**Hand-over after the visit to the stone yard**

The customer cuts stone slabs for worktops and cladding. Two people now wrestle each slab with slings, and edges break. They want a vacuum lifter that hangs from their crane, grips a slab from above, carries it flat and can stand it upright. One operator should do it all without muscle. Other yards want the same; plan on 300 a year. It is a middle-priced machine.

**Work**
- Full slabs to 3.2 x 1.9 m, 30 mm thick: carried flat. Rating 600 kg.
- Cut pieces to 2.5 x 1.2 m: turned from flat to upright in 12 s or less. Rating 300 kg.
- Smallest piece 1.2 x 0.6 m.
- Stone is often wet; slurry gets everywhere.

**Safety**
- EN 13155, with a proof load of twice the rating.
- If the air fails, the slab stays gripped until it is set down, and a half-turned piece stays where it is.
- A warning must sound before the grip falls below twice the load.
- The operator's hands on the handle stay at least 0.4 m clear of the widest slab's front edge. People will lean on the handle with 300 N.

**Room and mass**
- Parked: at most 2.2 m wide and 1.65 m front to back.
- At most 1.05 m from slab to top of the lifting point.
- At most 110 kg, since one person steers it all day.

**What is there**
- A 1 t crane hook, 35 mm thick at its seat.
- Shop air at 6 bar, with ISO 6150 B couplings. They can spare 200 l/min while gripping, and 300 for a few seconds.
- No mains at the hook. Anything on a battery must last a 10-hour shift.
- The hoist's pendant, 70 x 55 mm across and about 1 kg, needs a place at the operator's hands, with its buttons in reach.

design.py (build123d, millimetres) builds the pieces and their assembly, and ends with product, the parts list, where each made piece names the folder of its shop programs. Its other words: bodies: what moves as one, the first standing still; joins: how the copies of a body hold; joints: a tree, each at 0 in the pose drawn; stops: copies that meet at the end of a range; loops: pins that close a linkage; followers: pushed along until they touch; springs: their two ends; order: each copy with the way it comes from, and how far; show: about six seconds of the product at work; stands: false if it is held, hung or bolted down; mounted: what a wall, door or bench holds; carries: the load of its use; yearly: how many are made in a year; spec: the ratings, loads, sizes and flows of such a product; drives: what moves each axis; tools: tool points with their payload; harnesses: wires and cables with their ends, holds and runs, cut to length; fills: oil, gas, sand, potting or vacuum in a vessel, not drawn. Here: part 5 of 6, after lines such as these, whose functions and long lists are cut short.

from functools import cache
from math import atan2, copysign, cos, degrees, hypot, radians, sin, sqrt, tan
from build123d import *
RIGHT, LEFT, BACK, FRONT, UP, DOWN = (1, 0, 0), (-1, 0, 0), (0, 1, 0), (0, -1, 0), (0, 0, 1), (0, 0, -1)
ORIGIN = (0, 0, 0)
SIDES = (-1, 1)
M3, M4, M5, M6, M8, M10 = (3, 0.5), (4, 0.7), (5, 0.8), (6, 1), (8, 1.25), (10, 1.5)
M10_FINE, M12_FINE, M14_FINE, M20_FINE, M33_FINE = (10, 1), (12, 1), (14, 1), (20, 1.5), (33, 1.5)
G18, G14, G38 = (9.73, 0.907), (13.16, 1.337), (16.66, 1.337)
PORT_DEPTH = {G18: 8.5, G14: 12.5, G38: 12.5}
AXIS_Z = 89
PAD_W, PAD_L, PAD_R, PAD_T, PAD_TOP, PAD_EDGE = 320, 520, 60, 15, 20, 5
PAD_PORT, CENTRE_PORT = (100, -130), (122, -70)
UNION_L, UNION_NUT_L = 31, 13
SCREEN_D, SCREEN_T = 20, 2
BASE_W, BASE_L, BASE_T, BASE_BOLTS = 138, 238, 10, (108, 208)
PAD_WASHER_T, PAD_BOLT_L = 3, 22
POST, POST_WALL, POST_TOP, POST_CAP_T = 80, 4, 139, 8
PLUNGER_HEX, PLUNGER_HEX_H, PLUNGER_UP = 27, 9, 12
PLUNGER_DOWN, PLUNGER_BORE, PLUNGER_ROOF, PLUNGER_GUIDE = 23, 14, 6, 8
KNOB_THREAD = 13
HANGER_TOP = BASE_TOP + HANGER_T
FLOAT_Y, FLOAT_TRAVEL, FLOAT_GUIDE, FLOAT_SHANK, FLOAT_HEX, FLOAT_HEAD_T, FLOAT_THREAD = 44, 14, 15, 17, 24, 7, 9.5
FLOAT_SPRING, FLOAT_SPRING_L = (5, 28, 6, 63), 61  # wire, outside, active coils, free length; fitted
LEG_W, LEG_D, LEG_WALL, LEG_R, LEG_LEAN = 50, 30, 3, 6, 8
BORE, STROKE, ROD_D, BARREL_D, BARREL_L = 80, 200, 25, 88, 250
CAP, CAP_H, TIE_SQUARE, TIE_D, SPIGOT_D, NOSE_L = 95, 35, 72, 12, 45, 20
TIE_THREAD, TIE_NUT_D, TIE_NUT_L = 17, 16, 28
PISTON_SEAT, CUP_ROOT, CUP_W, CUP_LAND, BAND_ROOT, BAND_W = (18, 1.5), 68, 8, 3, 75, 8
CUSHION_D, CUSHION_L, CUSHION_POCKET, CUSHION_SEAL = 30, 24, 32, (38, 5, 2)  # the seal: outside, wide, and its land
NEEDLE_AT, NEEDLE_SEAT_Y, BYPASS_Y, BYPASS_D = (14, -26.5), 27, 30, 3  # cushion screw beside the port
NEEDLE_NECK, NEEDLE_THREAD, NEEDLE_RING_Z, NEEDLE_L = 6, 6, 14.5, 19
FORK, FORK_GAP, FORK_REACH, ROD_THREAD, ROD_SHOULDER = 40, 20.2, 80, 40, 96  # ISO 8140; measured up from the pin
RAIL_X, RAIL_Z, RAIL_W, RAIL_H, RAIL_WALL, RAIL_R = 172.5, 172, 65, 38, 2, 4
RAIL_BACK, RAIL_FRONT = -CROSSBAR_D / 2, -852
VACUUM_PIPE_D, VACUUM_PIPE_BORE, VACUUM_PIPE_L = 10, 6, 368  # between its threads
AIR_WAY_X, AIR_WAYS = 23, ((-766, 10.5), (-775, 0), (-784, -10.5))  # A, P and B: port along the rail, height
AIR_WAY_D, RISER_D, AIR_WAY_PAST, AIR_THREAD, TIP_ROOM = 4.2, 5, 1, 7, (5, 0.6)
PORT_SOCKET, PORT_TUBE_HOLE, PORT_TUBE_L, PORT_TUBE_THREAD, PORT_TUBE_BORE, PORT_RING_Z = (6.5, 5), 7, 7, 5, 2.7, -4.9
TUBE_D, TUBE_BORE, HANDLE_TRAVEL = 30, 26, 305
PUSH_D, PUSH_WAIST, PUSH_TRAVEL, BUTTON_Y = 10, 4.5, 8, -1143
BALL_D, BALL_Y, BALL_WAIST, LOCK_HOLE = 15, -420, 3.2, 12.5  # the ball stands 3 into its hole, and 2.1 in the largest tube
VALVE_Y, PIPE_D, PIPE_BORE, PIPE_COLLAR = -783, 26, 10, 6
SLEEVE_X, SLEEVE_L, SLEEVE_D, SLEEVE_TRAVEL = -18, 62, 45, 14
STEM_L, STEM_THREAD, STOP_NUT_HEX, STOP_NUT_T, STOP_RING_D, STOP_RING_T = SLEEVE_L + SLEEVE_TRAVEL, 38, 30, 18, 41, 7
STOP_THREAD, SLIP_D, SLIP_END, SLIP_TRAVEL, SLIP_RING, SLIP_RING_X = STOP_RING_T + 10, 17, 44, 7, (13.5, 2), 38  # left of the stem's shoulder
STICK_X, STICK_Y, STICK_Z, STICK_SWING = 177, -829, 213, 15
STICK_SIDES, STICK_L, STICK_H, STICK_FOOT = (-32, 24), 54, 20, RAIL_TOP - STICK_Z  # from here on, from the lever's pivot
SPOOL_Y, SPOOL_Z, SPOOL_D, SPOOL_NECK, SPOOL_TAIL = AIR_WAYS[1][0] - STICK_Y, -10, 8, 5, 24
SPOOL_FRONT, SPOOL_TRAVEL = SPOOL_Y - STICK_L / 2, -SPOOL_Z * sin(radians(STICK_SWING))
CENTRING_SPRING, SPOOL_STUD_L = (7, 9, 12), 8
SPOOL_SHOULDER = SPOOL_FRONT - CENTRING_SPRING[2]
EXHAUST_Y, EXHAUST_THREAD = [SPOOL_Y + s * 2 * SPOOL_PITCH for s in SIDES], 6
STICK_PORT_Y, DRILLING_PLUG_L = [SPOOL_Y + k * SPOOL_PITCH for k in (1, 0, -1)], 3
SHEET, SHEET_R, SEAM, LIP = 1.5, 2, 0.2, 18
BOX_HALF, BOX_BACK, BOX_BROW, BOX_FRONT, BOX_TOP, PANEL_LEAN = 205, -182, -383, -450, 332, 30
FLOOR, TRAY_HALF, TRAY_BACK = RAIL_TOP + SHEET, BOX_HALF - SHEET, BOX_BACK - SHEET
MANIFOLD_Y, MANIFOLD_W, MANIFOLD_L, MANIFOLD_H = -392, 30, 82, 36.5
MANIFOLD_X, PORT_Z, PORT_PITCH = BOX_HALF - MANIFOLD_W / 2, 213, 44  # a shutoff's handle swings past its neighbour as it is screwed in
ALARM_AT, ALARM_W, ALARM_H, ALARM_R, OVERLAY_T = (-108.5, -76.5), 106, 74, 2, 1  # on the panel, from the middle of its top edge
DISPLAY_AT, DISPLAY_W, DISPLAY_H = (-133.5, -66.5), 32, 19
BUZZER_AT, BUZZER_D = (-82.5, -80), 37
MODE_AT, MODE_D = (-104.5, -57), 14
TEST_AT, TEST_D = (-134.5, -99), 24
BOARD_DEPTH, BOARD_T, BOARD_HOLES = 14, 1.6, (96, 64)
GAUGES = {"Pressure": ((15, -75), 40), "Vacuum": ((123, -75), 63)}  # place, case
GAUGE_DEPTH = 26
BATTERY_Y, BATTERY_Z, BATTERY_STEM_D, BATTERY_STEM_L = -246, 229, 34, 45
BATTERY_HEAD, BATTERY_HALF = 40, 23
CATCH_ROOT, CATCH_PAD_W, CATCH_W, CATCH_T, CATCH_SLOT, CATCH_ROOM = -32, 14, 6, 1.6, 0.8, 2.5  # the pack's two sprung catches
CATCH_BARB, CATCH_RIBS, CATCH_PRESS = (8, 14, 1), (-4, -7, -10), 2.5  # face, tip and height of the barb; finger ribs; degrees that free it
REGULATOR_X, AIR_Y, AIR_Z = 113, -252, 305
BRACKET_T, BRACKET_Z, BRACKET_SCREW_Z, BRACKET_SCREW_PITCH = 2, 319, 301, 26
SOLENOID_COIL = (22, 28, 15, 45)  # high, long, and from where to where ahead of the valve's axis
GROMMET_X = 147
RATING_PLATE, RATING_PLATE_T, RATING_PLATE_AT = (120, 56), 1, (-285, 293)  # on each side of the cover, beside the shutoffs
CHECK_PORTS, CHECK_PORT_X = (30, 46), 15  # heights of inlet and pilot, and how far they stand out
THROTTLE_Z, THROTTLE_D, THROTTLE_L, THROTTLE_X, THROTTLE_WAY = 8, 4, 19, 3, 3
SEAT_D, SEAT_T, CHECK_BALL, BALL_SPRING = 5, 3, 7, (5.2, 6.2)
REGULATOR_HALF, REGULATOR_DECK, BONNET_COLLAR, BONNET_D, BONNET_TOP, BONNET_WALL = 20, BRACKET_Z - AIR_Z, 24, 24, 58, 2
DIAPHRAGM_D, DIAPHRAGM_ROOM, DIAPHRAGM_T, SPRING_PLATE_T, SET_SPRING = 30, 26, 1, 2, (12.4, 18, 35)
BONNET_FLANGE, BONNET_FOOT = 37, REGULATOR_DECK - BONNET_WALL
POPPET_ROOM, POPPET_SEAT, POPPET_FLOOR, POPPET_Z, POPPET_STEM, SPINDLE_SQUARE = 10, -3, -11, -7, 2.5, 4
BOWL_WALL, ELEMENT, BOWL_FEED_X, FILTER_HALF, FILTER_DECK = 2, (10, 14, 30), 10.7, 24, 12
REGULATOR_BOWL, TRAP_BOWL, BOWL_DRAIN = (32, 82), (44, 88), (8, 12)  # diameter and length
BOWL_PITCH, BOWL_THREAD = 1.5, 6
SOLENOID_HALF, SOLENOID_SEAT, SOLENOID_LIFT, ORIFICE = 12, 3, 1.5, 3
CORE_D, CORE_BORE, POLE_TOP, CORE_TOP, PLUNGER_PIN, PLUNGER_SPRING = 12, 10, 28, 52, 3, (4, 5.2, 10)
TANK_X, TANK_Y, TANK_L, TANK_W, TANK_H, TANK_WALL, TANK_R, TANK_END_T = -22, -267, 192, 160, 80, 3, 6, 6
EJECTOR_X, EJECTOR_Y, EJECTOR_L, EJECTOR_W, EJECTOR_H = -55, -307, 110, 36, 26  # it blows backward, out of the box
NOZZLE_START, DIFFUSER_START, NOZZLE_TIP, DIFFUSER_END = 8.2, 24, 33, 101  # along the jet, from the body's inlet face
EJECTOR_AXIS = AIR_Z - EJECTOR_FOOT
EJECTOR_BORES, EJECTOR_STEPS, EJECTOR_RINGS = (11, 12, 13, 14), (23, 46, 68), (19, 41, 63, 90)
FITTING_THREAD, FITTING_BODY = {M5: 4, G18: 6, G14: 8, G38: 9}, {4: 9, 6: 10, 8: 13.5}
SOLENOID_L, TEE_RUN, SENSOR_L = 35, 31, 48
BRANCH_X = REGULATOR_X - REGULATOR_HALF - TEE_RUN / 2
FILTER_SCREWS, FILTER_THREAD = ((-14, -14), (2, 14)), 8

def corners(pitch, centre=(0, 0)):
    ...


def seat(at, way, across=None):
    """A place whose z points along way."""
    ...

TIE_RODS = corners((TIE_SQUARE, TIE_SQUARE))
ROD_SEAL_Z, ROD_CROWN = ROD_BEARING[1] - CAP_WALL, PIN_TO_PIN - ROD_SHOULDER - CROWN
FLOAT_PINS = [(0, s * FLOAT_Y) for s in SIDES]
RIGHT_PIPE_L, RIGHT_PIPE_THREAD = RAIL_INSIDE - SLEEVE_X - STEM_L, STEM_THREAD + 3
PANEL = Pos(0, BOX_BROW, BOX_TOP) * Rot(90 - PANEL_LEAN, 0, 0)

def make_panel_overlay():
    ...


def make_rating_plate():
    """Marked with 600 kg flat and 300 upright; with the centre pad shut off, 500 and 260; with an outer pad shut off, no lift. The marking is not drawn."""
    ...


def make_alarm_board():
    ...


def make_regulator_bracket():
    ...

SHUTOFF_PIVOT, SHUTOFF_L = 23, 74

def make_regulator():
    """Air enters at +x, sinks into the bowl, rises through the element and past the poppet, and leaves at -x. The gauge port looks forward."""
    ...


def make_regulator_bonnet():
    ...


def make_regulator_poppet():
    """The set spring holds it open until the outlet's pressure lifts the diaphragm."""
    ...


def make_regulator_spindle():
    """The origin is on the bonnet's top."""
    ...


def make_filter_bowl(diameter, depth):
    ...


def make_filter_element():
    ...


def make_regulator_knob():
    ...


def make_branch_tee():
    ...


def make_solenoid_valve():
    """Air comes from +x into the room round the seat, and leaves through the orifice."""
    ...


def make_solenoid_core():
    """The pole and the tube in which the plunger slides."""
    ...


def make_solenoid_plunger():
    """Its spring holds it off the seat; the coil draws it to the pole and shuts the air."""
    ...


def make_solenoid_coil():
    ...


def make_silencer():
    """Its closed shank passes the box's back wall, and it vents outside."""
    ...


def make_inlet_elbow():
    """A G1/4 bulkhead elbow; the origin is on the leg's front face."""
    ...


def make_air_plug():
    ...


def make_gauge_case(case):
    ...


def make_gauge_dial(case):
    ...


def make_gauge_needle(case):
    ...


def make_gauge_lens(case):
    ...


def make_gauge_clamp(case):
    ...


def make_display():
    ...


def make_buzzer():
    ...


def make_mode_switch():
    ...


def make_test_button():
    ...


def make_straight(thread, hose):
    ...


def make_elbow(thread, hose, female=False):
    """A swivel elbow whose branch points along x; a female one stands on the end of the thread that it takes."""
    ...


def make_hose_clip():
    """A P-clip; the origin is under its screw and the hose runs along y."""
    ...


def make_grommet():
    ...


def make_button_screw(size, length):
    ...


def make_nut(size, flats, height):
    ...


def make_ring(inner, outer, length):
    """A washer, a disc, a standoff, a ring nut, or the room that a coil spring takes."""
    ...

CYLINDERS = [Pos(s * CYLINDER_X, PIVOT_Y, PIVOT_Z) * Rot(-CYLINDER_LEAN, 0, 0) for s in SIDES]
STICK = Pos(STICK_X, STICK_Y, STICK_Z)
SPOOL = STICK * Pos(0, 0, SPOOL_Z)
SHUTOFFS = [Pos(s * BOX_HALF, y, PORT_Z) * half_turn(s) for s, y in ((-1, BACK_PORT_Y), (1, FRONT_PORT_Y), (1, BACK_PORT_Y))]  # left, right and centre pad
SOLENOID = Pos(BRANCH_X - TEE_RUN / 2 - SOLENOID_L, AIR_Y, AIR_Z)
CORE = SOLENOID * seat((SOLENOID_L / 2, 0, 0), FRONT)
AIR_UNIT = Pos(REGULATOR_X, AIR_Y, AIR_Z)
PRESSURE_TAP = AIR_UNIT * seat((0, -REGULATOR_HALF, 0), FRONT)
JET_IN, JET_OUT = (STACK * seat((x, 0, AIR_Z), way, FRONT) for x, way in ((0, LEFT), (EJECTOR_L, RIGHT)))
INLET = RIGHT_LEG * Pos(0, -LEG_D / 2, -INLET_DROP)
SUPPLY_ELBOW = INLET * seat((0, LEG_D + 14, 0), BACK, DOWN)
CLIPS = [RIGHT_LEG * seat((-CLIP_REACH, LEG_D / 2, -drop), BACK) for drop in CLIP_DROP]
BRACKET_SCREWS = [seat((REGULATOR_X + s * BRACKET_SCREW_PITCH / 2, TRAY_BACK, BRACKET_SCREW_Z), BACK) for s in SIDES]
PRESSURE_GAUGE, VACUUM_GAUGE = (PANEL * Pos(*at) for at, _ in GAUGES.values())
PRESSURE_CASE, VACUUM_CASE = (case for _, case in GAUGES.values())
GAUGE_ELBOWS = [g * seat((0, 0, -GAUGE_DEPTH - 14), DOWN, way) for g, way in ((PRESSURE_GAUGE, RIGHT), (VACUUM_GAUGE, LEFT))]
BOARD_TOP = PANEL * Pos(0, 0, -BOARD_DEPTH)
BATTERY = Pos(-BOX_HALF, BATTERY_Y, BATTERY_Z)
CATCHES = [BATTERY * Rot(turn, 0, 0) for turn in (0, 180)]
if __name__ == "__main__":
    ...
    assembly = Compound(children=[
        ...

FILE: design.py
        JET_OUT * make_silencer(),  # Silencer-1
        SOLENOID * make_solenoid_valve(),  # Solenoid valve-1
        CORE * make_solenoid_core(),  # Solenoid core-1
        CORE * make_solenoid_plunger(),  # Solenoid plunger-1
        CORE * seat((0, 0, POLE_TOP + SOLENOID_LIFT), DOWN) * make_ring(*PLUNGER_SPRING),  # Solenoid spring-1
        CORE * make_solenoid_coil(),  # Solenoid coil-1
        CORE * Pos(0, 0, SOLENOID_COIL[3]) * make_nut(CORE_D, 17, 5),  # Solenoid nut-1
        Pos(BRANCH_X - TEE_RUN / 2, AIR_Y, AIR_Z) * make_branch_tee(),  # Branch tee-1
        AIR_UNIT * make_regulator(),  # Regulator-1
        AIR_UNIT * Pos(0, 0, -REGULATOR_DECK) * make_filter_bowl(*REGULATOR_BOWL),  # Regulator bowl-1
        AIR_UNIT * Pos(0, 0, -REGULATOR_DECK) * make_filter_element(),  # Regulator element-1
        AIR_UNIT * Pos(0, 0, POPPET_Z) * make_regulator_poppet(),  # Regulator poppet-1
        AIR_UNIT * Pos(0, 0, POPPET_FLOOR) * make_ring(*BALL_SPRING, POPPET_Z - POPPET_FLOOR),  # Poppet spring-1
        AIR_UNIT * Pos(0, 0, BONNET_FOOT - DIAPHRAGM_T) * make_ring(0, DIAPHRAGM_D, DIAPHRAGM_T),  # Diaphragm-1
        AIR_UNIT * Pos(0, 0, BONNET_FOOT) * make_ring(0, SET_SPRING[1] + 1, SPRING_PLATE_T),  # Diaphragm plate-1
        AIR_UNIT * Pos(0, 0, BONNET_FOOT + SPRING_PLATE_T) * make_ring(*SET_SPRING),  # Set spring-1
        AIR_UNIT * Pos(0, 0, BONNET_FOOT + SPRING_PLATE_T + SET_SPRING[2]) * make_nut(M6[0], 17, 5),  # Spindle nut-1
        AIR_UNIT * make_regulator_bonnet(),  # Regulator bonnet-1
        AIR_UNIT * Pos(0, 0, BONNET_TOP) * make_regulator_spindle(),  # Regulator spindle-1
        AIR_UNIT * Pos(0, 0, BONNET_COLLAR) * make_regulator_knob(),  # Regulator knob-1
        Pos(REGULATOR_X, AIR_Y, BRACKET_Z) * make_regulator_bracket(),  # Regulator bracket-1
        Pos(REGULATOR_X, AIR_Y, BRACKET_Z + BRACKET_T) * make_ring(M33_FINE[0], 42, 6),  # Regulator nut-1
        *[p * make_button_screw(5, 10) for p in BRACKET_SCREWS],  # Bracket screw
        *[p * seat((0, 0, -SHEET - BRACKET_T), DOWN) * make_nut(5, 8, 4.7) for p in BRACKET_SCREWS],  # Bracket nut
        PRESSURE_TAP * make_straight(G18, 4),  # Pressure gauge fitting-1
        seat((GROMMET_X, TRAY_BACK, AIR_Z), FRONT) * make_grommet(),  # Grommet-1
        INLET * make_inlet_elbow(),  # Inlet elbow-1
        INLET * Pos(0, -17, 10) * make_air_plug(),  # Air plug-1
        INLET * seat((0, LEG_D, 0), BACK) * make_nut(G14[0], 17, 5),  # Inlet nut-1
        SUPPLY_ELBOW * make_elbow(G14, 8, True),  # Supply elbow-1
        *[p * make_hose_clip() for p in CLIPS],  # Hose clip
        *[p * Pos(0, 0, 1.5) * make_button_screw(3, 5) for p in CLIPS],  # Clip screw

        PRESSURE_GAUGE * make_gauge_case(PRESSURE_CASE),  # Pressure gauge case-1
        PRESSURE_GAUGE * make_gauge_dial(PRESSURE_CASE),  # Pressure gauge dial-1
        PRESSURE_GAUGE * make_gauge_lens(PRESSURE_CASE),  # Pressure gauge lens-1
        PRESSURE_GAUGE * Rot(0, 0, 225) * make_gauge_needle(PRESSURE_CASE),  # Pressure gauge needle-1
        PRESSURE_GAUGE * make_gauge_clamp(PRESSURE_CASE),  # Pressure gauge clamp-1
        VACUUM_GAUGE * make_gauge_case(VACUUM_CASE),  # Vacuum gauge case-1
        VACUUM_GAUGE * make_gauge_dial(VACUUM_CASE),  # Vacuum gauge dial-1
        VACUUM_GAUGE * make_gauge_lens(VACUUM_CASE),  # Vacuum gauge lens-1
        VACUUM_GAUGE * Rot(0, 0, -45) * make_gauge_needle(VACUUM_CASE),  # Vacuum gauge needle-1
        VACUUM_GAUGE * make_gauge_clamp(VACUUM_CASE),  # Vacuum gauge clamp-1
        *[g * seat((0, 0, -GAUGE_DEPTH - 2), DOWN) * make_nut(G18[0], 14, 4) for g in (PRESSURE_GAUGE, VACUUM_GAUGE)],  # Gauge nut
        *[p * make_elbow(G18, 4, True) for p in GAUGE_ELBOWS],  # Gauge elbow
        PANEL * Pos(*ALARM_AT) * make_panel_overlay(),  # Panel overlay-1
        *[seat((s * BOX_HALF, *RATING_PLATE_AT), (s, 0, 0)) * make_rating_plate() for s in SIDES],  # Rating plate
        BOARD_TOP * Pos(*ALARM_AT) * Rot(0, 180, 0) * make_alarm_board(),  # Alarm board-1
        *[PANEL * seat((x, y, 0), DOWN) * make_ring(3, 4.2, BOARD_DEPTH) for x, y in corners(BOARD_HOLES, ALARM_AT)],  # Standoff
        *[BOARD_TOP * seat((x, y, -BOARD_T), DOWN) * make_button_screw(3, 8) for x, y in corners(BOARD_HOLES, ALARM_AT)],  # Board screw
        BOARD_TOP * Pos(*DISPLAY_AT) * make_display(),  # Display-1
        BOARD_TOP * Pos(*BUZZER_AT) * make_buzzer(),  # Buzzer-1
        BOARD_TOP * Pos(*MODE_AT) * make_mode_switch(),  # Mode switch-1
        BOARD_TOP * Pos(*TEST_AT) * make_test_button(),  # Test button-1
    ])


# ---------------------------------------------------------------- product

YELLOW, GREY, BLACK = "#f9a30a paint", "#c6c8ce paint", "black plastic"
S235, S355, DC01, ALUMINIUM, STAINLESS, ACETAL, BRASS = "mild steel S235", "structural steel S355", "steel DC01", "aluminium 6061-T6", "stainless steel 304", "acetal (POM)", "brass C360"
HANDS = ((1, "left", -1), (2, "right", 1))  # copy, name, side


def made(name, material, finish, *threads, **more):
    return {name: {"folder": name.lower().replace(" ", "_"), "material": material, "finish": finish, **({"threads": list(threads)} if threads else {}), **more}}


def bought(name, what, material, finish, grams, *threads, **more):
    return {name: {"bought": what, "material": material, "finish": finish, "grams": grams, **({"threads": list(threads)} if threads else {}), **more}}


def male(size, at, way, length):
    return {"male": True, "d": size[0], "pitch": size[1], "from": list(at), "to": list(Vector(at) + Vector(way) * length)}


def female(size, at, way, length):
    return {**male(size, at, way, length), "male": False}


def fitting(name, what, thread, grams, gender=male):
    return bought(name, what, BRASS, "nickel", grams, gender(thread, ORIGIN, DOWN, FITTING_THREAD[thread]))


def neck_threads(bowl, z):
    return female((bowl[0], BOWL_PITCH), (0, 0, z), DOWN, BOWL_THREAD), male(M10_FINE, (0, 0, z), DOWN, BOWL_THREAD)


def filter_parts(name, bowl, grams):
    return {f"{name} bowl": (1, "PC", "clear", grams, male((bowl[0], BOWL_PITCH), ORIGIN, DOWN, BOWL_THREAD)),
            f"{name} element": (1, "sintered bronze", "bronze", 13, female(M10_FINE, ORIGIN, DOWN, BOWL_THREAD))}


def unit(what, parts):
    """The further parts of a bought unit, each with its copies, material, finish and grams."""
    return {name: bought(name, what, *look)[name] for name, (_, *look) in parts.items()}


def whole(name, parts):
    """All copies of a bought unit."""
    return [f"{name}-1", *[copy for part, (count, *_) in parts.items() for copy in copies(part, count)]]


def copies(name, last, first=1):
    return [f"{name}-{k}" for k in range(first, last + 1)]


def share(name, k, each):
    """The k-th set of copies."""
    return copies(name, k * each, (k - 1) * each + 1)


def shares(counts, k):
    return [copy for name, each in counts.items() for copy in share(name, k, each)]


def point(place, at=ORIGIN):
    return list((place * Pos(*at)).position)


def heading(place, way):
    return list(Vector(point(place, way)) - place.position)


def put(names, way=None, travel=None, **more):
    return {"put": [names] if isinstance(names, str) else names, **({"from": list(way), "travel": travel} if way else {}), **more}


def group(name, *steps):
    return {"group": name, "steps": list(steps)}


CYLINDER = "pneumatic cylinder ISO 15552, 80 x 200, cushioned, tie rods, rod extended 35, 10 bar"
CYLINDER_FIXED = {"Cylinder barrel": 1, "Cylinder rear cap": 1, "Cylinder front cap": 1, "Cylinder tie rod": 4, "Cylinder tie nut": 4,
                  "Cap O-ring": 2, "Cushion seal": 2, "Cushion screw": 2, "Cushion screw O-ring": 2, "Rod bearing": 1, "Rod seal": 1, "Rod seal clip": 1}  # copies in one cylinder
CYLINDER_MOVING = {"Piston rod": 1, "Piston": 1, "Piston seal": 2, "Guide band": 1, "Cushion sleeve": 1, "Cushion nut": 1}
CAP_THREADS = [female(G38, (0, CAP / 2, -CAP_H / 2), FRONT, PORT_DEPTH[G38]), female(M6, (NEEDLE_AT[0], NEEDLE_SEAT_Y, NEEDLE_AT[1]), BACK, NEEDLE_NECK + NEEDLE_THREAD)]
NITRILE, SPRING_WIRE, BRIGHT = ("rubber NBR", "black rubber"), ("stainless spring steel 301", "stainless steel"), ("stainless steel 420", "stainless steel")
JOYSTICK = "5/3 lever valve, lapped spool, spring centred, exhaust centre, ports M5 below, exhausts G1/8, 10 bar"
SPOOL_THREAD = (M4, (0, SPOOL_SHOULDER, 0), FRONT, SPOOL_STUD_L)
JOYSTICK_PARTS = {"Joystick housing": (1, "aluminium A380", GREY, 75), "Joystick lever": (1, "PA6", BLACK, 27), "Joystick stem": (1, *BRIGHT, 16), "Joystick pin": (1, *BRIGHT, 3),
                  "Spool": (1, *BRIGHT, 16, male(*SPOOL_THREAD)), "Spool eye": (1, *BRIGHT, 6, female(*SPOOL_THREAD)), "Centring spring": (1, *SPRING_WIRE, 1),
                  "Drilling plug": (3, BRASS, "nickel", 0.2)}
HOLDING_VALVE = "pilot check valve with meter-in and meter-out throttles and manual release, swivel, G3/8, ports G1/8, 5 to 1, 10 bar"
THROTTLE_THREAD = (M4, (0, 0, THROTTLE_D), UP, THROTTLE_L - THROTTLE_D)
HOLDING_PARTS = {"Throttle needle": (2, BRASS, "nickel", 2, male(*THROTTLE_THREAD)), "Throttle nut": (2, BRASS, "nickel", 1, female(M4, ORIGIN, UP, 3.2)),
                 "Check ball": (1, *NITRILE, 0.2), "Check spring": (1, *SPRING_WIRE, 0.2), "Pilot piston": (1, BRASS, "brass", 7), "Pilot piston O-ring": (1, *NITRILE, 0.1)}
HOLDING_SET = {"Holding valve": 1, **{name: count for name, (count, *_) in HOLDING_PARTS.items()}}
CYLINDER_FITTINGS = [[*copies("Port tee", 2), *copies("Port cross", 2)], copies("Port fitting", 4)]
NON_RETURN_VALVE = "screw-in non-return valve G1/4 for vacuum, opens at 2 kPa"
NON_RETURN_PARTS = {"Non-return ball": (1, *NITRILE, 0.2), "Non-return spring": (1, *SPRING_WIRE, 0.1), "Non-return retainer": (1, BRASS, "brass", 1)}
VACUUM_FILTER = "angle vacuum filter G1/4 with 110 ml water bowl and drain"
FILTER_PARTS = filter_parts("Vacuum filter", TRAP_BOWL, 24)
SOLENOID_VALVE = "2/2 solenoid valve G1/4, normally open, 12 V 4.8 W"
SOLENOID_PARTS = {"Solenoid core": (1, "stainless steel 430", "stainless steel", 21), "Solenoid plunger": (1, "stainless steel 430", "stainless steel", 13),
                  "Solenoid spring": (1, *SPRING_WIRE, 0.3), "Solenoid coil": (1, "PA6-GF30", BLACK, 55), "Solenoid nut": (1, S235, "zinc steel", 5)}
PACK = "lithium-ion stem pack 12 V 2 Ah with protection and thermistor, two release tabs"
SHUTOFF = "mini ball valve G1/4 with union for 12 x 8 hose"
REGULATOR = "filter regulator G1/4, 0.5 to 6 bar, panel mounting"
REGULATOR_PARTS = {**filter_parts("Regulator", REGULATOR_BOWL, 16), "Regulator poppet": (1, BRASS, "brass", 2),
                   "Poppet spring": (1, *SPRING_WIRE, 0.2), "Diaphragm": (1, *NITRILE, 1), "Diaphragm plate": (1, S235, "zinc steel", 4), "Set spring": (1, *SPRING_WIRE, 16),
                   "Spindle nut": (1, S235, "zinc steel", 9), "Regulator spindle": (1, S235, "zinc steel", 8), "Regulator knob": (1, ACETAL, "#e4e4e6 plastic", 20),
                   "Regulator bonnet": (1, ACETAL, BLACK, 14, male(M33_FINE, (0, 0, REGULATOR_DECK), UP, BONNET_COLLAR - REGULATOR_DECK))}
GAUGE_NAMES = {"Pressure": "panel pressure gauge 40, 0 to 10 bar, G1/8", "Vacuum": "panel vacuum gauge 63, 0 to -100 kPa, G1/8"}
PAD_PLATES = ["Left pad plate-1", "Right pad plate-1", "Centre pad plate-1"]
PAD_SEALS = ["Pad seal-1", "Pad seal-2", "Centre pad seal-1"]
RAILS, LEGS, GUSSETS, GUIDES, VALVE_PIPES = ([f"{hand} {name}-1" for hand in ("Left", "Right")] for name in ("rail", "leg", "gusset", "guide block", "valve pipe"))
RAIL_STUDS = [["Tray stud-1", *copies("Tray stud", 4, 3), *share("Manifold stud", 1, 2)], ["Tray stud-2", *share("Manifold stud", 2, 2)]]
BOARD_PARTS = ["Display-1", "Buzzer-1", "Mode switch-1", "Test button-1"]
EJECTOR_SEALS = [f"{name} O-ring" for name in ("Nozzle", "First stage", "Second stage", "Third stage")]
CATCH_NAMES = ("back catch", "front catch")
SHUTOFF_NAMES = ("left shutoff", "right shutoff", "centre shutoff")
PANEL_OUT, PANEL_IN = heading(PANEL, UP), heading(PANEL, DOWN)
ROD_UP, ROD_DOWN, PORT_OUT = (heading(CYLINDERS[0], way) for way in (UP, DOWN, BACK))

pieces = {
    **made("Head plate", S355, YELLOW), **made("Left gusset", S355, YELLOW), **made("Right gusset", S355, YELLOW),
    **made("Left leg", S355, YELLOW), **made("Right leg", S355, YELLOW), **made("Leg cap", S355, YELLOW),
    **made("Cylinder lug", S355, YELLOW), **made("Crossbar", S355, YELLOW), **made("Rail stub", S235, YELLOW), **made("Collar", S355, YELLOW),
    **made("Pivot bush", "bronze CuSn12", "bronze"), **made("Journal", "steel C45", "steel"), **made("Thrust washer", "brass C260", "brass"), **made("Pivot disc", S235, YELLOW),
    **made("Beam", "structural steel S700MC", GREY), **made("Crank", S355, YELLOW), **made("Crank cap", S355, YELLOW),
    **made("Head pin", "steel C45", "zinc steel"), **made("Crank pin", "steel C45", "zinc steel"), **made("Cylinder eye", ALUMINIUM, "black paint"),
    **made("Left pad plate", ALUMINIUM, "aluminium", female(G14, (*PAD_PORT, 0), DOWN, PAD_T - SCREEN_T)),
    **made("Right pad plate", ALUMINIUM, "aluminium", female(G14, (-PAD_PORT[0], PAD_PORT[1], 0), DOWN, PAD_T - SCREEN_T)),
    **made("Centre pad plate", ALUMINIUM, "aluminium", female(G14, (*CENTRE_PORT, 0), DOWN, PAD_T - SCREEN_T)),
    **made("Pad seal", "foam", "black rubber"), **made("Centre pad seal", "foam", "black rubber"),  # closed-cell EPDM
    **made("Friction strip", "rubber EPDM", "black rubber"),
    **made("Carrier base", S235, GREY), **made("Carrier post", S355, GREY), **made("Carrier cap", S235, GREY, female(M20_FINE, ORIGIN, DOWN, POST_CAP_T)),
    **made("Plunger body", "free-cutting steel 11SMnPb30", "zinc steel", male(M20_FINE, ORIGIN, DOWN, PLUNGER_DOWN)),
    **made("Index pin", "stainless steel 303", "stainless steel", male(M6, (0, 0, PLUNGER_UP), UP, KNOB_THREAD)), **made("Index spring", STAINLESS, "stainless steel"),
    **made("Centre base", S235, GREY, *[female(M12_FINE, (x, y, 0), UP, BASE_T) for x, y in FLOAT_PINS]),
    **made("Hanger", S235, GREY), **made("Saddle", S235, GREY), **made("Saddle cap", S355, GREY), **made("Saddle floor", S235, GREY), **made("Shear pad", "rubber EPDM", "black rubber"),
    **made("Float pin", "steel C45", "zinc steel", male(M12_FINE, ORIGIN, DOWN, FLOAT_THREAD)), **made("Float spring", "spring steel", "zinc steel"),
    **made("Left rail", S355, GREY), **made("Right rail", S355, GREY), **made("Rail clamp", S355, GREY),
    **made("Left guide block", ALUMINIUM, "aluminium"), **made("Right guide block", ALUMINIUM, "aluminium"),
    **made("Tube bearing", ACETAL, "white plastic"), **made("End plate", BRASS, "brass"), **made("Port tube", BRASS, "brass", male(M5, ORIGIN, UP, PORT_TUBE_THREAD)),
    **made("Vacuum pipe", ALUMINIUM, "aluminium", male(G18, ORIGIN, DOWN, FITTING_THREAD[G18]), male(G18, (0, 0, VACUUM_PIPE_L), UP, FITTING_THREAD[G18])),
    **made("Handlebar", S235, GREY), **made("Tee sleeve", STAINLESS, "stainless steel"), **made("Slide tube", "duplex stainless steel 1.4462", "stainless steel"),
    **made("Rod bush", BRASS, "brass"), **made("Push rod", "stainless steel 420", "stainless steel"), **made("Button spring", STAINLESS, "stainless steel"),
    **made("Lock plug", ACETAL, "white plastic"), **made("Holder back", DC01, GREY), **made("Holder front", DC01, GREY),
    **made("Valve stem", "stainless steel 303", "stainless steel", male(M20_FINE, ORIGIN, LEFT, STOP_THREAD), male(M20_FINE, (STEM_L, 0, 0), RIGHT, STEM_THREAD)),
    **made("Valve sleeve", ALUMINIUM, "#1c80f0 anodised aluminium"), **made("Stop ring", ALUMINIUM, "aluminium"),
    **made("Stop nut", "free-cutting steel 11SMnPb30", "zinc steel", female(M20_FINE, ORIGIN, UP, STOP_THREAD - STOP_RING_T)),
    **made("Detent ring", *SPRING_WIRE, flexible=True), **made("Left valve pipe", ALUMINIUM, "aluminium"),
    **made("Right valve pipe", ALUMINIUM, "aluminium", female(M20_FINE, (0, 0, RIGHT_PIPE_L), DOWN, RIGHT_PIPE_THREAD)),
    **made("Box tray", DC01, GREY), **made("Box cover", DC01, GREY), **made("Regulator bracket", DC01, "zinc steel"),
    **made("Pad manifold", ALUMINIUM, GREY, *[female(G14, (MANIFOLD_W / 2, s * PORT_PITCH / 2, PORT_Z - FLOOR), LEFT, MANIFOLD_W) for s in SIDES]),
    **made("Tank shell", S355, GREY), **made("Left tank end", S235, GREY), **made("Right tank end", S235, GREY), **made("Tank pad", S235, GREY), **made("Filter strap", S235, GREY),
    **made("Tank gasket", "rubber NBR", "black rubber"), **made("Flap gasket", "rubber NBR", "black rubber"), **made("Flap plate", ALUMINIUM, "aluminium"),
    **made("Ejector body", ALUMINIUM, "aluminium", female(G38, (EJECTOR_L, 0, EJECTOR_AXIS), LEFT, PORT_DEPTH[G38])),
    **made("Ejector nozzle", BRASS, "brass"), **made("Ejector diffuser", ACETAL, "white plastic"),
    **made("Rating plate", "aluminium 5052-H32", "#22282a anodised aluminium"),
    **made("Panel overlay", "PC", "#dfeaea plastic"), **made("Alarm board", "FR4", "green plastic"),

    **bought("Cylinder barrel", CYLINDER, "aluminium 6063-T6", "aluminium", 710),
    **bought("Cylinder rear cap", CYLINDER, "aluminium A380", "black paint", 620, *CAP_THREADS, *[female(M10, (x, y, 0), DOWN, CAP_H) for x, y in TIE_RODS]),
    **bought("Cylinder front cap", CYLINDER, "aluminium A380", "black paint", 620, *CAP_THREADS),
    **bought("Cylinder tie rod", CYLINDER, "steel C45", "#77797d steel", 240, male(M10, ORIGIN, UP, TIE_THREAD), male(M10, (0, 0, -BARREL_L), DOWN, TIE_THREAD)),
    **bought("Cylinder tie nut", CYLINDER, "steel C45", "zinc steel", 25, female(M10, ORIGIN, DOWN, TIE_NUT_L)),
    **bought("Piston rod", CYLINDER, "steel C45", "chrome", 1430, male(M20_FINE, ORIGIN, DOWN, ROD_THREAD), male(PISTON_SEAT, (0, 0, ROD_CROWN), UP, CUSHION_L - 2)),
    **bought("Piston", CYLINDER, ALUMINIUM, "aluminium", 410), **bought("Guide band", CYLINDER, ACETAL, "white plastic", 7),
    **bought("Cushion sleeve", CYLINDER, ALUMINIUM, "aluminium", 28), **bought("Cushion nut", CYLINDER, "steel C45", "zinc steel", 82, female(PISTON_SEAT, ORIGIN, UP, CUSHION_L)),
    **bought("Cushion screw", CYLINDER, BRASS, "brass", 4, male(M6, (0, 0, NEEDLE_NECK), UP, NEEDLE_THREAD)), **bought("Rod bearing", CYLINDER, "sintered bronze", "bronze", 26),
    **bought("Rod seal clip", CYLINDER, "spring steel", "blackened steel", 4),
    **bought("Piston seal", CYLINDER, "rubber NBR", "black rubber", 10), **bought("Rod seal", CYLINDER, "rubber NBR", "black rubber", 4),
    **bought("Cushion seal", CYLINDER, "rubber NBR", "black rubber", 2), **bought("Cap O-ring", CYLINDER, "rubber NBR", "black rubber", 2),
    **bought("Cushion screw O-ring", CYLINDER, "rubber NBR", "black rubber", 0.1),
    **bought("Eye bush", "wrapped bush ISO 3547 20 x 23 x 30", "phosphor bronze", "bronze", 27),
    **bought("Rod fork", "rod fork ISO 8140 M20x1.5", "steel C45", "zinc steel", 600, female(M20_FINE, (0, 0, FORK_REACH), DOWN, FORK)),
    **bought("Circlip", "circlip DIN 471 20 x 1.2", "spring steel", "blackened steel", 2),
    **bought("Grease nipple", "grease nipple DIN 71412 A M10x1", S235, "zinc steel", 7, male(M10_FINE, ORIGIN, DOWN, 4.5)),
    **bought("Beam plug", "ribbed plug for 50 x 50 x 4 tube", "LDPE", "#e4e4e6 plastic", 30),
    **bought("Index knob", "star knob 40, M6", "PA6-GF30", BLACK, 25, female(M6, ORIGIN, UP, KNOB_THREAD + 2)),
    **bought("Button collar", "flanged plain bush 10 x 12 x 5.5, flange 15", ACETAL, "#d4d5d9 plastic", 0.4),
    **bought("Grip", "handle grip for 25 tube", "rubber", "black rubber", 90),
    **bought("Pad screen", "press-in filter screen 20, 60 mesh", STAINLESS, "stainless steel", 2),
    **bought("Pad fitting", "hose union G1/4 for 12 x 8 hose", BRASS, "nickel", 35, male(G14, ORIGIN, DOWN, 10), male(M14_FINE, (0, 0, UNION_L), DOWN, UNION_NUT_L)),
    **bought("Hose nut", "union nut for 12 x 8 hose", BRASS, "blackened steel", 5, female(M14_FINE, ORIGIN, UP, UNION_NUT_L)),
    **bought("Joystick valve", JOYSTICK, ALUMINIUM, GREY, 140, *[female(G18, (x, y, SPOOL_Z), way, EXHAUST_THREAD) for x, way in zip(STICK_SIDES, (RIGHT, LEFT)) for y in EXHAUST_Y],
             *[female(M5, (RAIL_X + AIR_WAY_X - STICK_X, y, STICK_FOOT), UP, AIR_THREAD) for y in STICK_PORT_Y]),
    **unit(JOYSTICK, JOYSTICK_PARTS), **unit(HOLDING_VALVE, HOLDING_PARTS), **unit(REGULATOR, REGULATOR_PARTS),
    **unit(SOLENOID_VALVE, SOLENOID_PARTS), **unit(NON_RETURN_VALVE, NON_RETURN_PARTS), **unit(VACUUM_FILTER, FILTER_PARTS),
    **bought("Exhaust throttle", "exhaust throttle with silencer G1/8", BRASS, "brass", 25, male(G18, ORIGIN, DOWN, EXHAUST_THREAD - 0.5)),
    **bought("Side port plug", "port plug G1/8, blue", ALUMINIUM, "#5a55b4 paint", 2, male(G18, ORIGIN, DOWN, EXHAUST_THREAD - 0.5)),
    **bought("Gallery plug", "socket plug DIN 906 G1/8", BRASS, "brass", 4, male(G18, ORIGIN, DOWN, 7)),
    **bought("Shutoff valve", SHUTOFF, BRASS, "black paint", 110, male(G14, ORIGIN, LEFT, 8)),
    **bought("Shutoff handle", SHUTOFF, "PA6", BLACK, 15),
    **bought("Regulator", REGULATOR, "aluminium A380", "aluminium", 105, *[female(G14, (s * REGULATOR_HALF, 0, 0), (-s, 0, 0), 10) for s in SIDES], female(G18, (0, -REGULATOR_HALF, 0), BACK, 8),
             *neck_threads(REGULATOR_BOWL, -REGULATOR_DECK)),
    **bought("Regulator nut", "panel nut M33x1.5", ACETAL, BLACK, 5, female(M33_FINE, ORIGIN, UP, 6)),
    **bought("Solenoid valve", SOLENOID_VALVE, BRASS, "brass", 135, female(G14, ORIGIN, RIGHT, 10), female(G14, (SOLENOID_L, 0, 0), LEFT, 10)),
    **bought("Branch tee", "tee G1/4 male run, push-in branch 6", BRASS, "nickel", 50, male(G14, ORIGIN, LEFT, 8), male(G14, (TEE_RUN, 0, 0), RIGHT, 8)),
    **bought("Silencer", "silencer G3/8 with slotted plastic body", "HDPE", "white plastic", 18, male(G38, ORIGIN, DOWN, EJECTOR_L - DIFFUSER_END)),
    **bought("Non-return valve", NON_RETURN_VALVE, BRASS, "brass", 10, male(G14, ORIGIN, DOWN, 9)),

    **bought("Vacuum filter", VACUUM_FILTER, "PA6-GF30", "grey plastic", 65, female(G14, (0, -FILTER_HALF, 0), BACK, 10), female(G14, (FILTER_HALF, 0, 0), LEFT, 10),
             *[female(M4, (x, y, FILTER_DECK), DOWN, FILTER_THREAD) for x, y in FILTER_SCREWS],
             *neck_threads(TRAP_BOWL, -FILTER_DECK)),
    **bought("Drain cock", "angle drain cock G1/4", BRASS, "brass", 45, male(G14, ORIGIN, DOWN, TANK_END_T)),
    **bought("Holding valve", HOLDING_VALVE, ALUMINIUM, "aluminium", 60, male(G38, ORIGIN, DOWN, FITTING_THREAD[G38]),
             *[female(M4, (s * CHECK_PORT_X, 0, THROTTLE_Z), (-s, 0, 0), CHECK_PORT_X - THROTTLE_X - THROTTLE_D) for s in SIDES],
             *[female(G18, (CHECK_PORT_X, 0, z), LEFT, FITTING_THREAD[G18] + 1.5) for z in CHECK_PORTS]),
    **bought("Inlet elbow", "bulkhead elbow G1/4", BRASS, "#e4e4e6 paint", 85, female(G14, (0, -17, 10), DOWN, 8), male(G14, (0, LEG_D - 5, 0), BACK, 19)),
    **bought("Air plug", "coupling plug ISO 6150 B, G1/4", "steel C45", "zinc steel", 16, male(G14, ORIGIN, DOWN, 7)),
    **bought("Inlet nut", "lock nut G1/4", BRASS, "nickel", 5, female(G14, ORIGIN, UP, 5)),
    **bought("Gauge nut", "lock nut G1/8", BRASS, "nickel", 3, female(G18, ORIGIN, UP, 4)),
    **bought("Pad washer", f"hardened washer 10.5 x 20 x {PAD_WASHER_T}", "steel C45", "zinc steel", 5),
    **bought("Hose clip", "P-clip 8", "PA6", BLACK, 1), **bought("Line clamp", "twin hose clamp 2 x 6", "PA6", BLACK, 2),
    **bought("Tie mount", "self-adhesive cable tie mount 19 x 19", "PA6", "white plastic", 1),
    **bought("Grommet", "grommet 8 x 12 x 1.5", "rubber", "black rubber", 1),
    **bought("Tank stud", "weld stud ISO 13918 M6x12", S235, "steel", 2, male(M6, ORIGIN, UP, 12)),
    **bought("Tray stud", "weld stud ISO 13918 M5x12", S235, "steel", 2, male(M5, ORIGIN, UP, 12)),
    **bought("Manifold stud", "weld stud ISO 13918 M5x45", S235, "steel", 6, male(M5, ORIGIN, UP, 45)),
    **bought("Rail pin", "spring pin ISO 8752 6x20", "stainless spring steel 301", "stainless steel", 3),
    **bought("Stop pin", "spring pin ISO 8752 5x40", "stainless spring steel 301", "stainless steel", 4),
    **bought("Plug pin", "spring pin ISO 8752 5x8", "stainless spring steel 301", "stainless steel", 1),
    **fitting("Blanking plug", "hexagon plug G1/4", G14, 20), **fitting("Port tee", "push-in swivel run tee G1/8, 6", G18, 16),
    **fitting("Port cross", "push-in swivel cross G1/8, 6", G18, 19), **fitting("Port fitting", "push-in fitting G1/8, 6", G18, 10),
    **fitting("Hose elbow", "push-in swivel elbow G1/4, 8", G14, 24),
    **fitting("Supply elbow", "push-in female elbow G1/4, 8", G14, 28, female), **fitting("Gauge elbow", "push-in female elbow G1/8, 4", G18, 14, female),
    **fitting("Rail vacuum fitting", "push-in female fitting G1/8, 8, round body", G18, 15, female), **fitting("Rail air fitting", "push-in fitting M5, 6, round body", M5, 5),
    **fitting("Link fitting", "push-in fitting G1/4, 8", G14, 17), **fitting("Vacuum gauge fitting", "push-in fitting G1/4, 4", G14, 15),
    **fitting("Pressure gauge fitting", "push-in fitting G1/8, 4", G18, 9),
    **fitting("Vacuum sensor", "vacuum transducer G1/4, 0 to -100 kPa, 5 V, 0.5 to 4.5 V out", G14, 55),
    **bought("Battery", PACK, "PC-ABS", BLACK, 188), **bought("Battery catch", PACK, "PC-ABS", BLACK, 1, flexible=True),
    **bought("Battery dock", "dock for 12 V stem pack, with contacts and leads", "PA6-GF30", BLACK, 60),
    **bought("Display", "three-digit LED voltmeter module 12 V 0.3 W", "ABS", BLACK, 8),
    **bought("Buzzer", "piezo buzzer 12 V 0.3 W, 95 dB", "ABS", "#22282a plastic", 12),
    **bought("Mode switch", "rotary switch, three positions, 12 V 1 A", "PA6", "#22282a plastic", 6),
    **bought("Test button", "push button with red warning lamp, 12 V 0.2 W", "PA6", "#22282a plastic", 8),
    **{name: {"bought": size} for name, size in {
        "Lock ball": f"BALL {BALL_D}", "Sleeve O-ring": "ORING 25.5x2.5", "Pipe O-ring": "ORING 16x2.5", "Slip O-ring": "ORING 13.5x2", "Port O-ring": "ORING 4x1.5",
        **{name: f"ORING {bore - 2.5}x1.5" for name, bore in zip(EJECTOR_SEALS, EJECTOR_BORES)}}.items()},
    **{name: {"bought": size, "finish": "zinc steel"} for name, size in {
        "Journal screw": "ISO4026 M8x10", "Disc screw": "ISO10642 M5x16", "Crank screw": "ISO4762 M8x50", "Rod nut": "ISO4035 M20x1.5",
        "Line clamp screw": "ISO7380 M5x16", "Pad bolt": f"ISO4017 M10x{PAD_BOLT_L}", "Saddle screw": "ISO10642 M6x16", "End stop screw": "ISO4762 M6x10", "Rail screw": "ISO7380 M6x20",
        "Guide screw": "ISO7380 M5x12", "Tee screw": "ISO4026 M4x8", "Bush screw": "ISO7380 M6x12",
        "Flange screw": "ISO4762 M3x12", "Joystick screw": "ISO4762 M3x16", "Cover screw": "ISO7380 M4x8",
        "Clinch nut": "CLINCH M4", "Tray washer": "ISO7089 M5", "Stud nut": "ISO4032 M5", "Tank washer": "ISO7089 M6", "Tank nut": "ISO4032 M6",
        "Ejector screw": "ISO4762 M4x40", "Bracket screw": "ISO7380 M5x10", "Bracket nut": "ISO4032 M5", "Clip screw": "ISO7380 M3x5", "Standoff": "STANDOFF M3x14",
        "Board screw": "ISO7380 M3x8", "Filter screw": "ISO7380 M4x10"}.items()},
    "Eye screw": {"bought": "ISO4762 M10x20", "finish": "blackened steel"},
    "End plate screw": {"bought": "ISO10642 M4x40", "finish": "brass"},  # yellow passivated
}
for kind, what in GAUGE_NAMES.items():
    case = GAUGES[kind][1]
    pieces |= {**bought(f"{kind} gauge case", what, STAINLESS, "chrome", round(1.6 * case), male(G18, (0, 0, -GAUGE_DEPTH), DOWN, 14)),
               **bought(f"{kind} gauge dial", what, "aluminium 5052-H32", "white paint", 4), **bought(f"{kind} gauge lens", what, "PC", "clear", 3),
               **bought(f"{kind} gauge needle", what, "aluminium 5052-H32", "black paint", 0.2),
               **bought(f"{kind} gauge clamp", f"U-clamp for panel gauge {case}", DC01, "zinc steel", 20)}

# Mode switch, test button, throttles, cushion screws and drains are worked by hand; flaps, valve balls, poppet, diaphragm, pilot pistons
# and solenoid plunger move by air or current. None of them has a joint here
bodies = {
    "frame": ["Head plate-1"],
    "beam": ["Beam-1", *copies("Beam plug", 2), *copies("Journal", 2), *copies("Journal screw", 2), *copies("Pivot disc", 4), *copies("Thrust washer", 4), *copies("Disc screw", 16),
             *copies("Crank", 2), *copies("Crank cap", 2), *copies("Crank screw", 4), *copies("End stop screw", 2),
             "Hanger-1", *copies("Saddle", 2), "Saddle floor-1", *copies("Shear pad", 2), "Saddle cap-1", *copies("Saddle screw", 4), *copies("Float spring", 2)],
    "centre pad": ["Centre base-1", *copies("Float pin", 2), PAD_PLATES[2], PAD_SEALS[2], *share("Friction strip", 3, 2), *share("Pad bolt", 3, 4), *share("Pad washer", 3, 4),
                   "Pad screen-3", "Pad fitting-3", "Hose nut-3"],
    "handle": ["Handlebar-1", "Holder back-1", "Holder front-1", *copies("Plug pin", 4),
               *[c for name in ("Grip", "Tee sleeve", "Button collar", "Tee screw", "Slide tube", "Rod bush", "Bush screw", "Lock plug", "Button spring") for c in copies(name, 2)]],
    "sleeve": ["Valve sleeve-1", "Detent ring-1", *copies("Sleeve O-ring", 3)],
    "battery": ["Battery-1"],
    **{name: [f"Battery catch-{k}"] for k, name in enumerate(CATCH_NAMES, 1)},
    "joystick": ["Joystick lever-1", "Joystick stem-1"],
    "spool": ["Spool-1", "Spool eye-1"],
    "regulator knob": ["Regulator knob-1", "Regulator spindle-1"],
    "pressure needle": ["Pressure gauge needle-1"],
    "vacuum needle": ["Vacuum gauge needle-1"],
    **{name: [f"Shutoff handle-{k}"] for k, name in enumerate(SHUTOFF_NAMES, 1)},
}


def joint(name, kind, on, moves, at, axis, span=None, **more):
    return {"name": name, "type": kind, "on": on, "moves": moves, "at": list(at), "axis": list(axis), **({"range": list(span)} if span else {}), **more}


joints = [
    joint("tilt", "hinge", "frame", "beam", (0, 0, AXIS_Z), RIGHT, (0, 90)),  # the cylinders' strokes end it
    joint("float", "slide", "beam", "centre pad", (0, 0, HANGER_TOP), DOWN, (0, FLOAT_TRAVEL)),
    # Both rails lock and stop the handle alike, and only the left one is named
    joint("handle", "slide", "frame", "handle", (RAIL_X, RAIL_FRONT, RAIL_Z), FRONT, (0, HANDLE_TRAVEL),
          after={"left button": PUSH_TRAVEL, "right button": PUSH_TRAVEL}, holds_by=["Lock ball-1", "Left rail-1"]),
    joint("slide valve", "slide", "frame", "sleeve", (SLEEVE_X, VALVE_Y, RAIL_Z), RIGHT, (0, SLEEVE_TRAVEL), holds_by=["Detent ring-1", "Valve stem-1"]),
    joint("battery", "slide", "frame", "battery", point(BATTERY), LEFT, (0, BATTERY_STEM_L), comes_out=True,
          after=dict.fromkeys(CATCH_NAMES, CATCH_PRESS), holds_by=["Battery catch-1", "Battery dock-1"]),
    *[joint(name, "hinge", "battery", name, point(place, (CATCH_ROOT, BATTERY_HALF - CATCH_T / 2, 0)), heading(place, DOWN), (0, CATCH_PRESS), flexes=f"Battery catch-{k}")
      for k, (name, place) in enumerate(zip(CATCH_NAMES, CATCHES), 1)],
    joint("joystick", "hinge", "frame", "joystick", point(STICK), RIGHT, (-STICK_SWING, STICK_SWING)),
    joint("spool", "slide", "frame", "spool", point(SPOOL, (0, SPOOL_Y, 0)), BACK, (-SPOOL_TRAVEL, SPOOL_TRAVEL)),
    joint("regulator", "hinge", "frame", "regulator knob", (REGULATOR_X, AIR_Y, BOX_TOP), UP, holds_by=["Regulator spindle-1", "Regulator bonnet-1"]),
    joint("pressure", "hinge", "frame", "pressure needle", point(PRESSURE_GAUGE), PANEL_IN, (0, 270), holds_by="load"),
    joint("vacuum", "hinge", "frame", "vacuum needle", point(VACUUM_GAUGE), PANEL_OUT, (0, 270), holds_by="load"),
    *[joint(name, "hinge", "frame", name, point(place, (SHUTOFF_PIVOT, 0, 0)), way, (0, 90), holds_by=[f"Shutoff handle-{k}", f"Shutoff valve-{k}"])
      for k, (name, place, way) in enumerate(zip(SHUTOFF_NAMES, SHUTOFFS, (UP, DOWN, UP)), 1)],
]
stops = [
    {"joint": "float", "at": 0, "between": ["Centre base-1", "Hanger-1"]},
    {"joint": "float", "at": FLOAT_TRAVEL, "between": ["Float pin-1", "Hanger-1"]},
    {"joint": "handle", "at": 0, "between": ["Lock plug-1", "Stop pin-1"]},
    {"joint": "handle", "at": HANDLE_TRAVEL, "between": ["Lock plug-1", GUIDES[0]]},
    {"joint": "battery", "at": 0, "between": ["Battery-1", "Battery dock-1"]},
    {"joint": "slide valve", "at": 0, "between": ["Valve sleeve-1", "Stop ring-1"]},
    {"joint": "slide valve", "at": SLEEVE_TRAVEL, "between": ["Valve sleeve-1", VALVE_PIPES[1]]},
]
loops = [{"type": "slot", "between": ["spool", "joystick"], "at": point(SPOOL), "axis": RIGHT, "along": UP}]
springs = [{"copy": "Centring spring-1", "from": ["frame", point(SPOOL, (0, SPOOL_FRONT, 0))], "to": ["spool", point(SPOOL, (0, SPOOL_SHOULDER, 0))], "window": True},
           *[{"copy": f"Float spring-{k}", "from": ["beam", [*at, HANGER_TOP]], "to": ["centre pad", [*at, HANGER_TOP + FLOAT_SPRING_L]]} for k, at in enumerate(FLOAT_PINS, 1)]]
followers = []
# Welds are MIG fillets, except the stainless tees and the holder (TIG) and the studs; their beads are not drawn
# "glue" is adhesive tape throughout, and the tray's nuts and the cover's standoffs clinch the sheet as they are pressed in
joins = [
    *[[lug, "Head plate-1", "weld"] for lug in copies("Cylinder lug", 4)],
    *[[c, "Tank shell-1", "weld"] for c in ["Left tank end-1", "Right tank end-1", "Tank pad-1", "Filter strap-1", *copies("Tank stud", 4)]],
    *[[stud, rail, "weld"] for rail, studs in zip(RAILS, RAIL_STUDS) for stud in studs],
    ["Shear pad-1", "Saddle floor-1", "glue"], ["Shear pad-2", "Saddle cap-1", "glue"],
    ["Holder back-1", "Handlebar-1", "weld"], ["Holder front-1", "Holder back-1", "weld"],
    *[[c, plate, "glue"] for k, (plate, seal) in enumerate(zip(PAD_PLATES, PAD_SEALS), 1) for c in [seal, *share("Friction strip", k, 2)]],
    *[[f"Pad screen-{k}", plate, "press"] for k, plate in enumerate(PAD_PLATES, 1)],
    ["Non-return retainer-1", "Non-return valve-1", "press"], ["Regulator spindle-1", "Regulator knob-1", "press"], ["Joystick pin-1", "Joystick housing-1", "press"],
    *[[plug, "Joystick valve-1", "press"] for plug in copies("Drilling plug", 3)],
    *[[f"{kind} gauge lens-1", f"{kind} gauge case-1", "press"] for kind in GAUGES],
    *[[nut, "Box tray-1", "press"] for nut in copies("Clinch nut", 5)],
    *[[post, "Box cover-1", "press"] for post in copies("Standoff", 4)],
    *[[c, "Alarm board-1", "solder"] for c in BOARD_PARTS],
    *[[mount, "Tank shell-1", "glue"] for mount in copies("Tie mount", 4)],
    *[[plate, "Box cover-1", "glue"] for plate in copies("Rating plate", 2)],
    ["Panel overlay-1", "Box cover-1", "glue"], ["Detent ring-1", "Valve sleeve-1", "snap"],
]
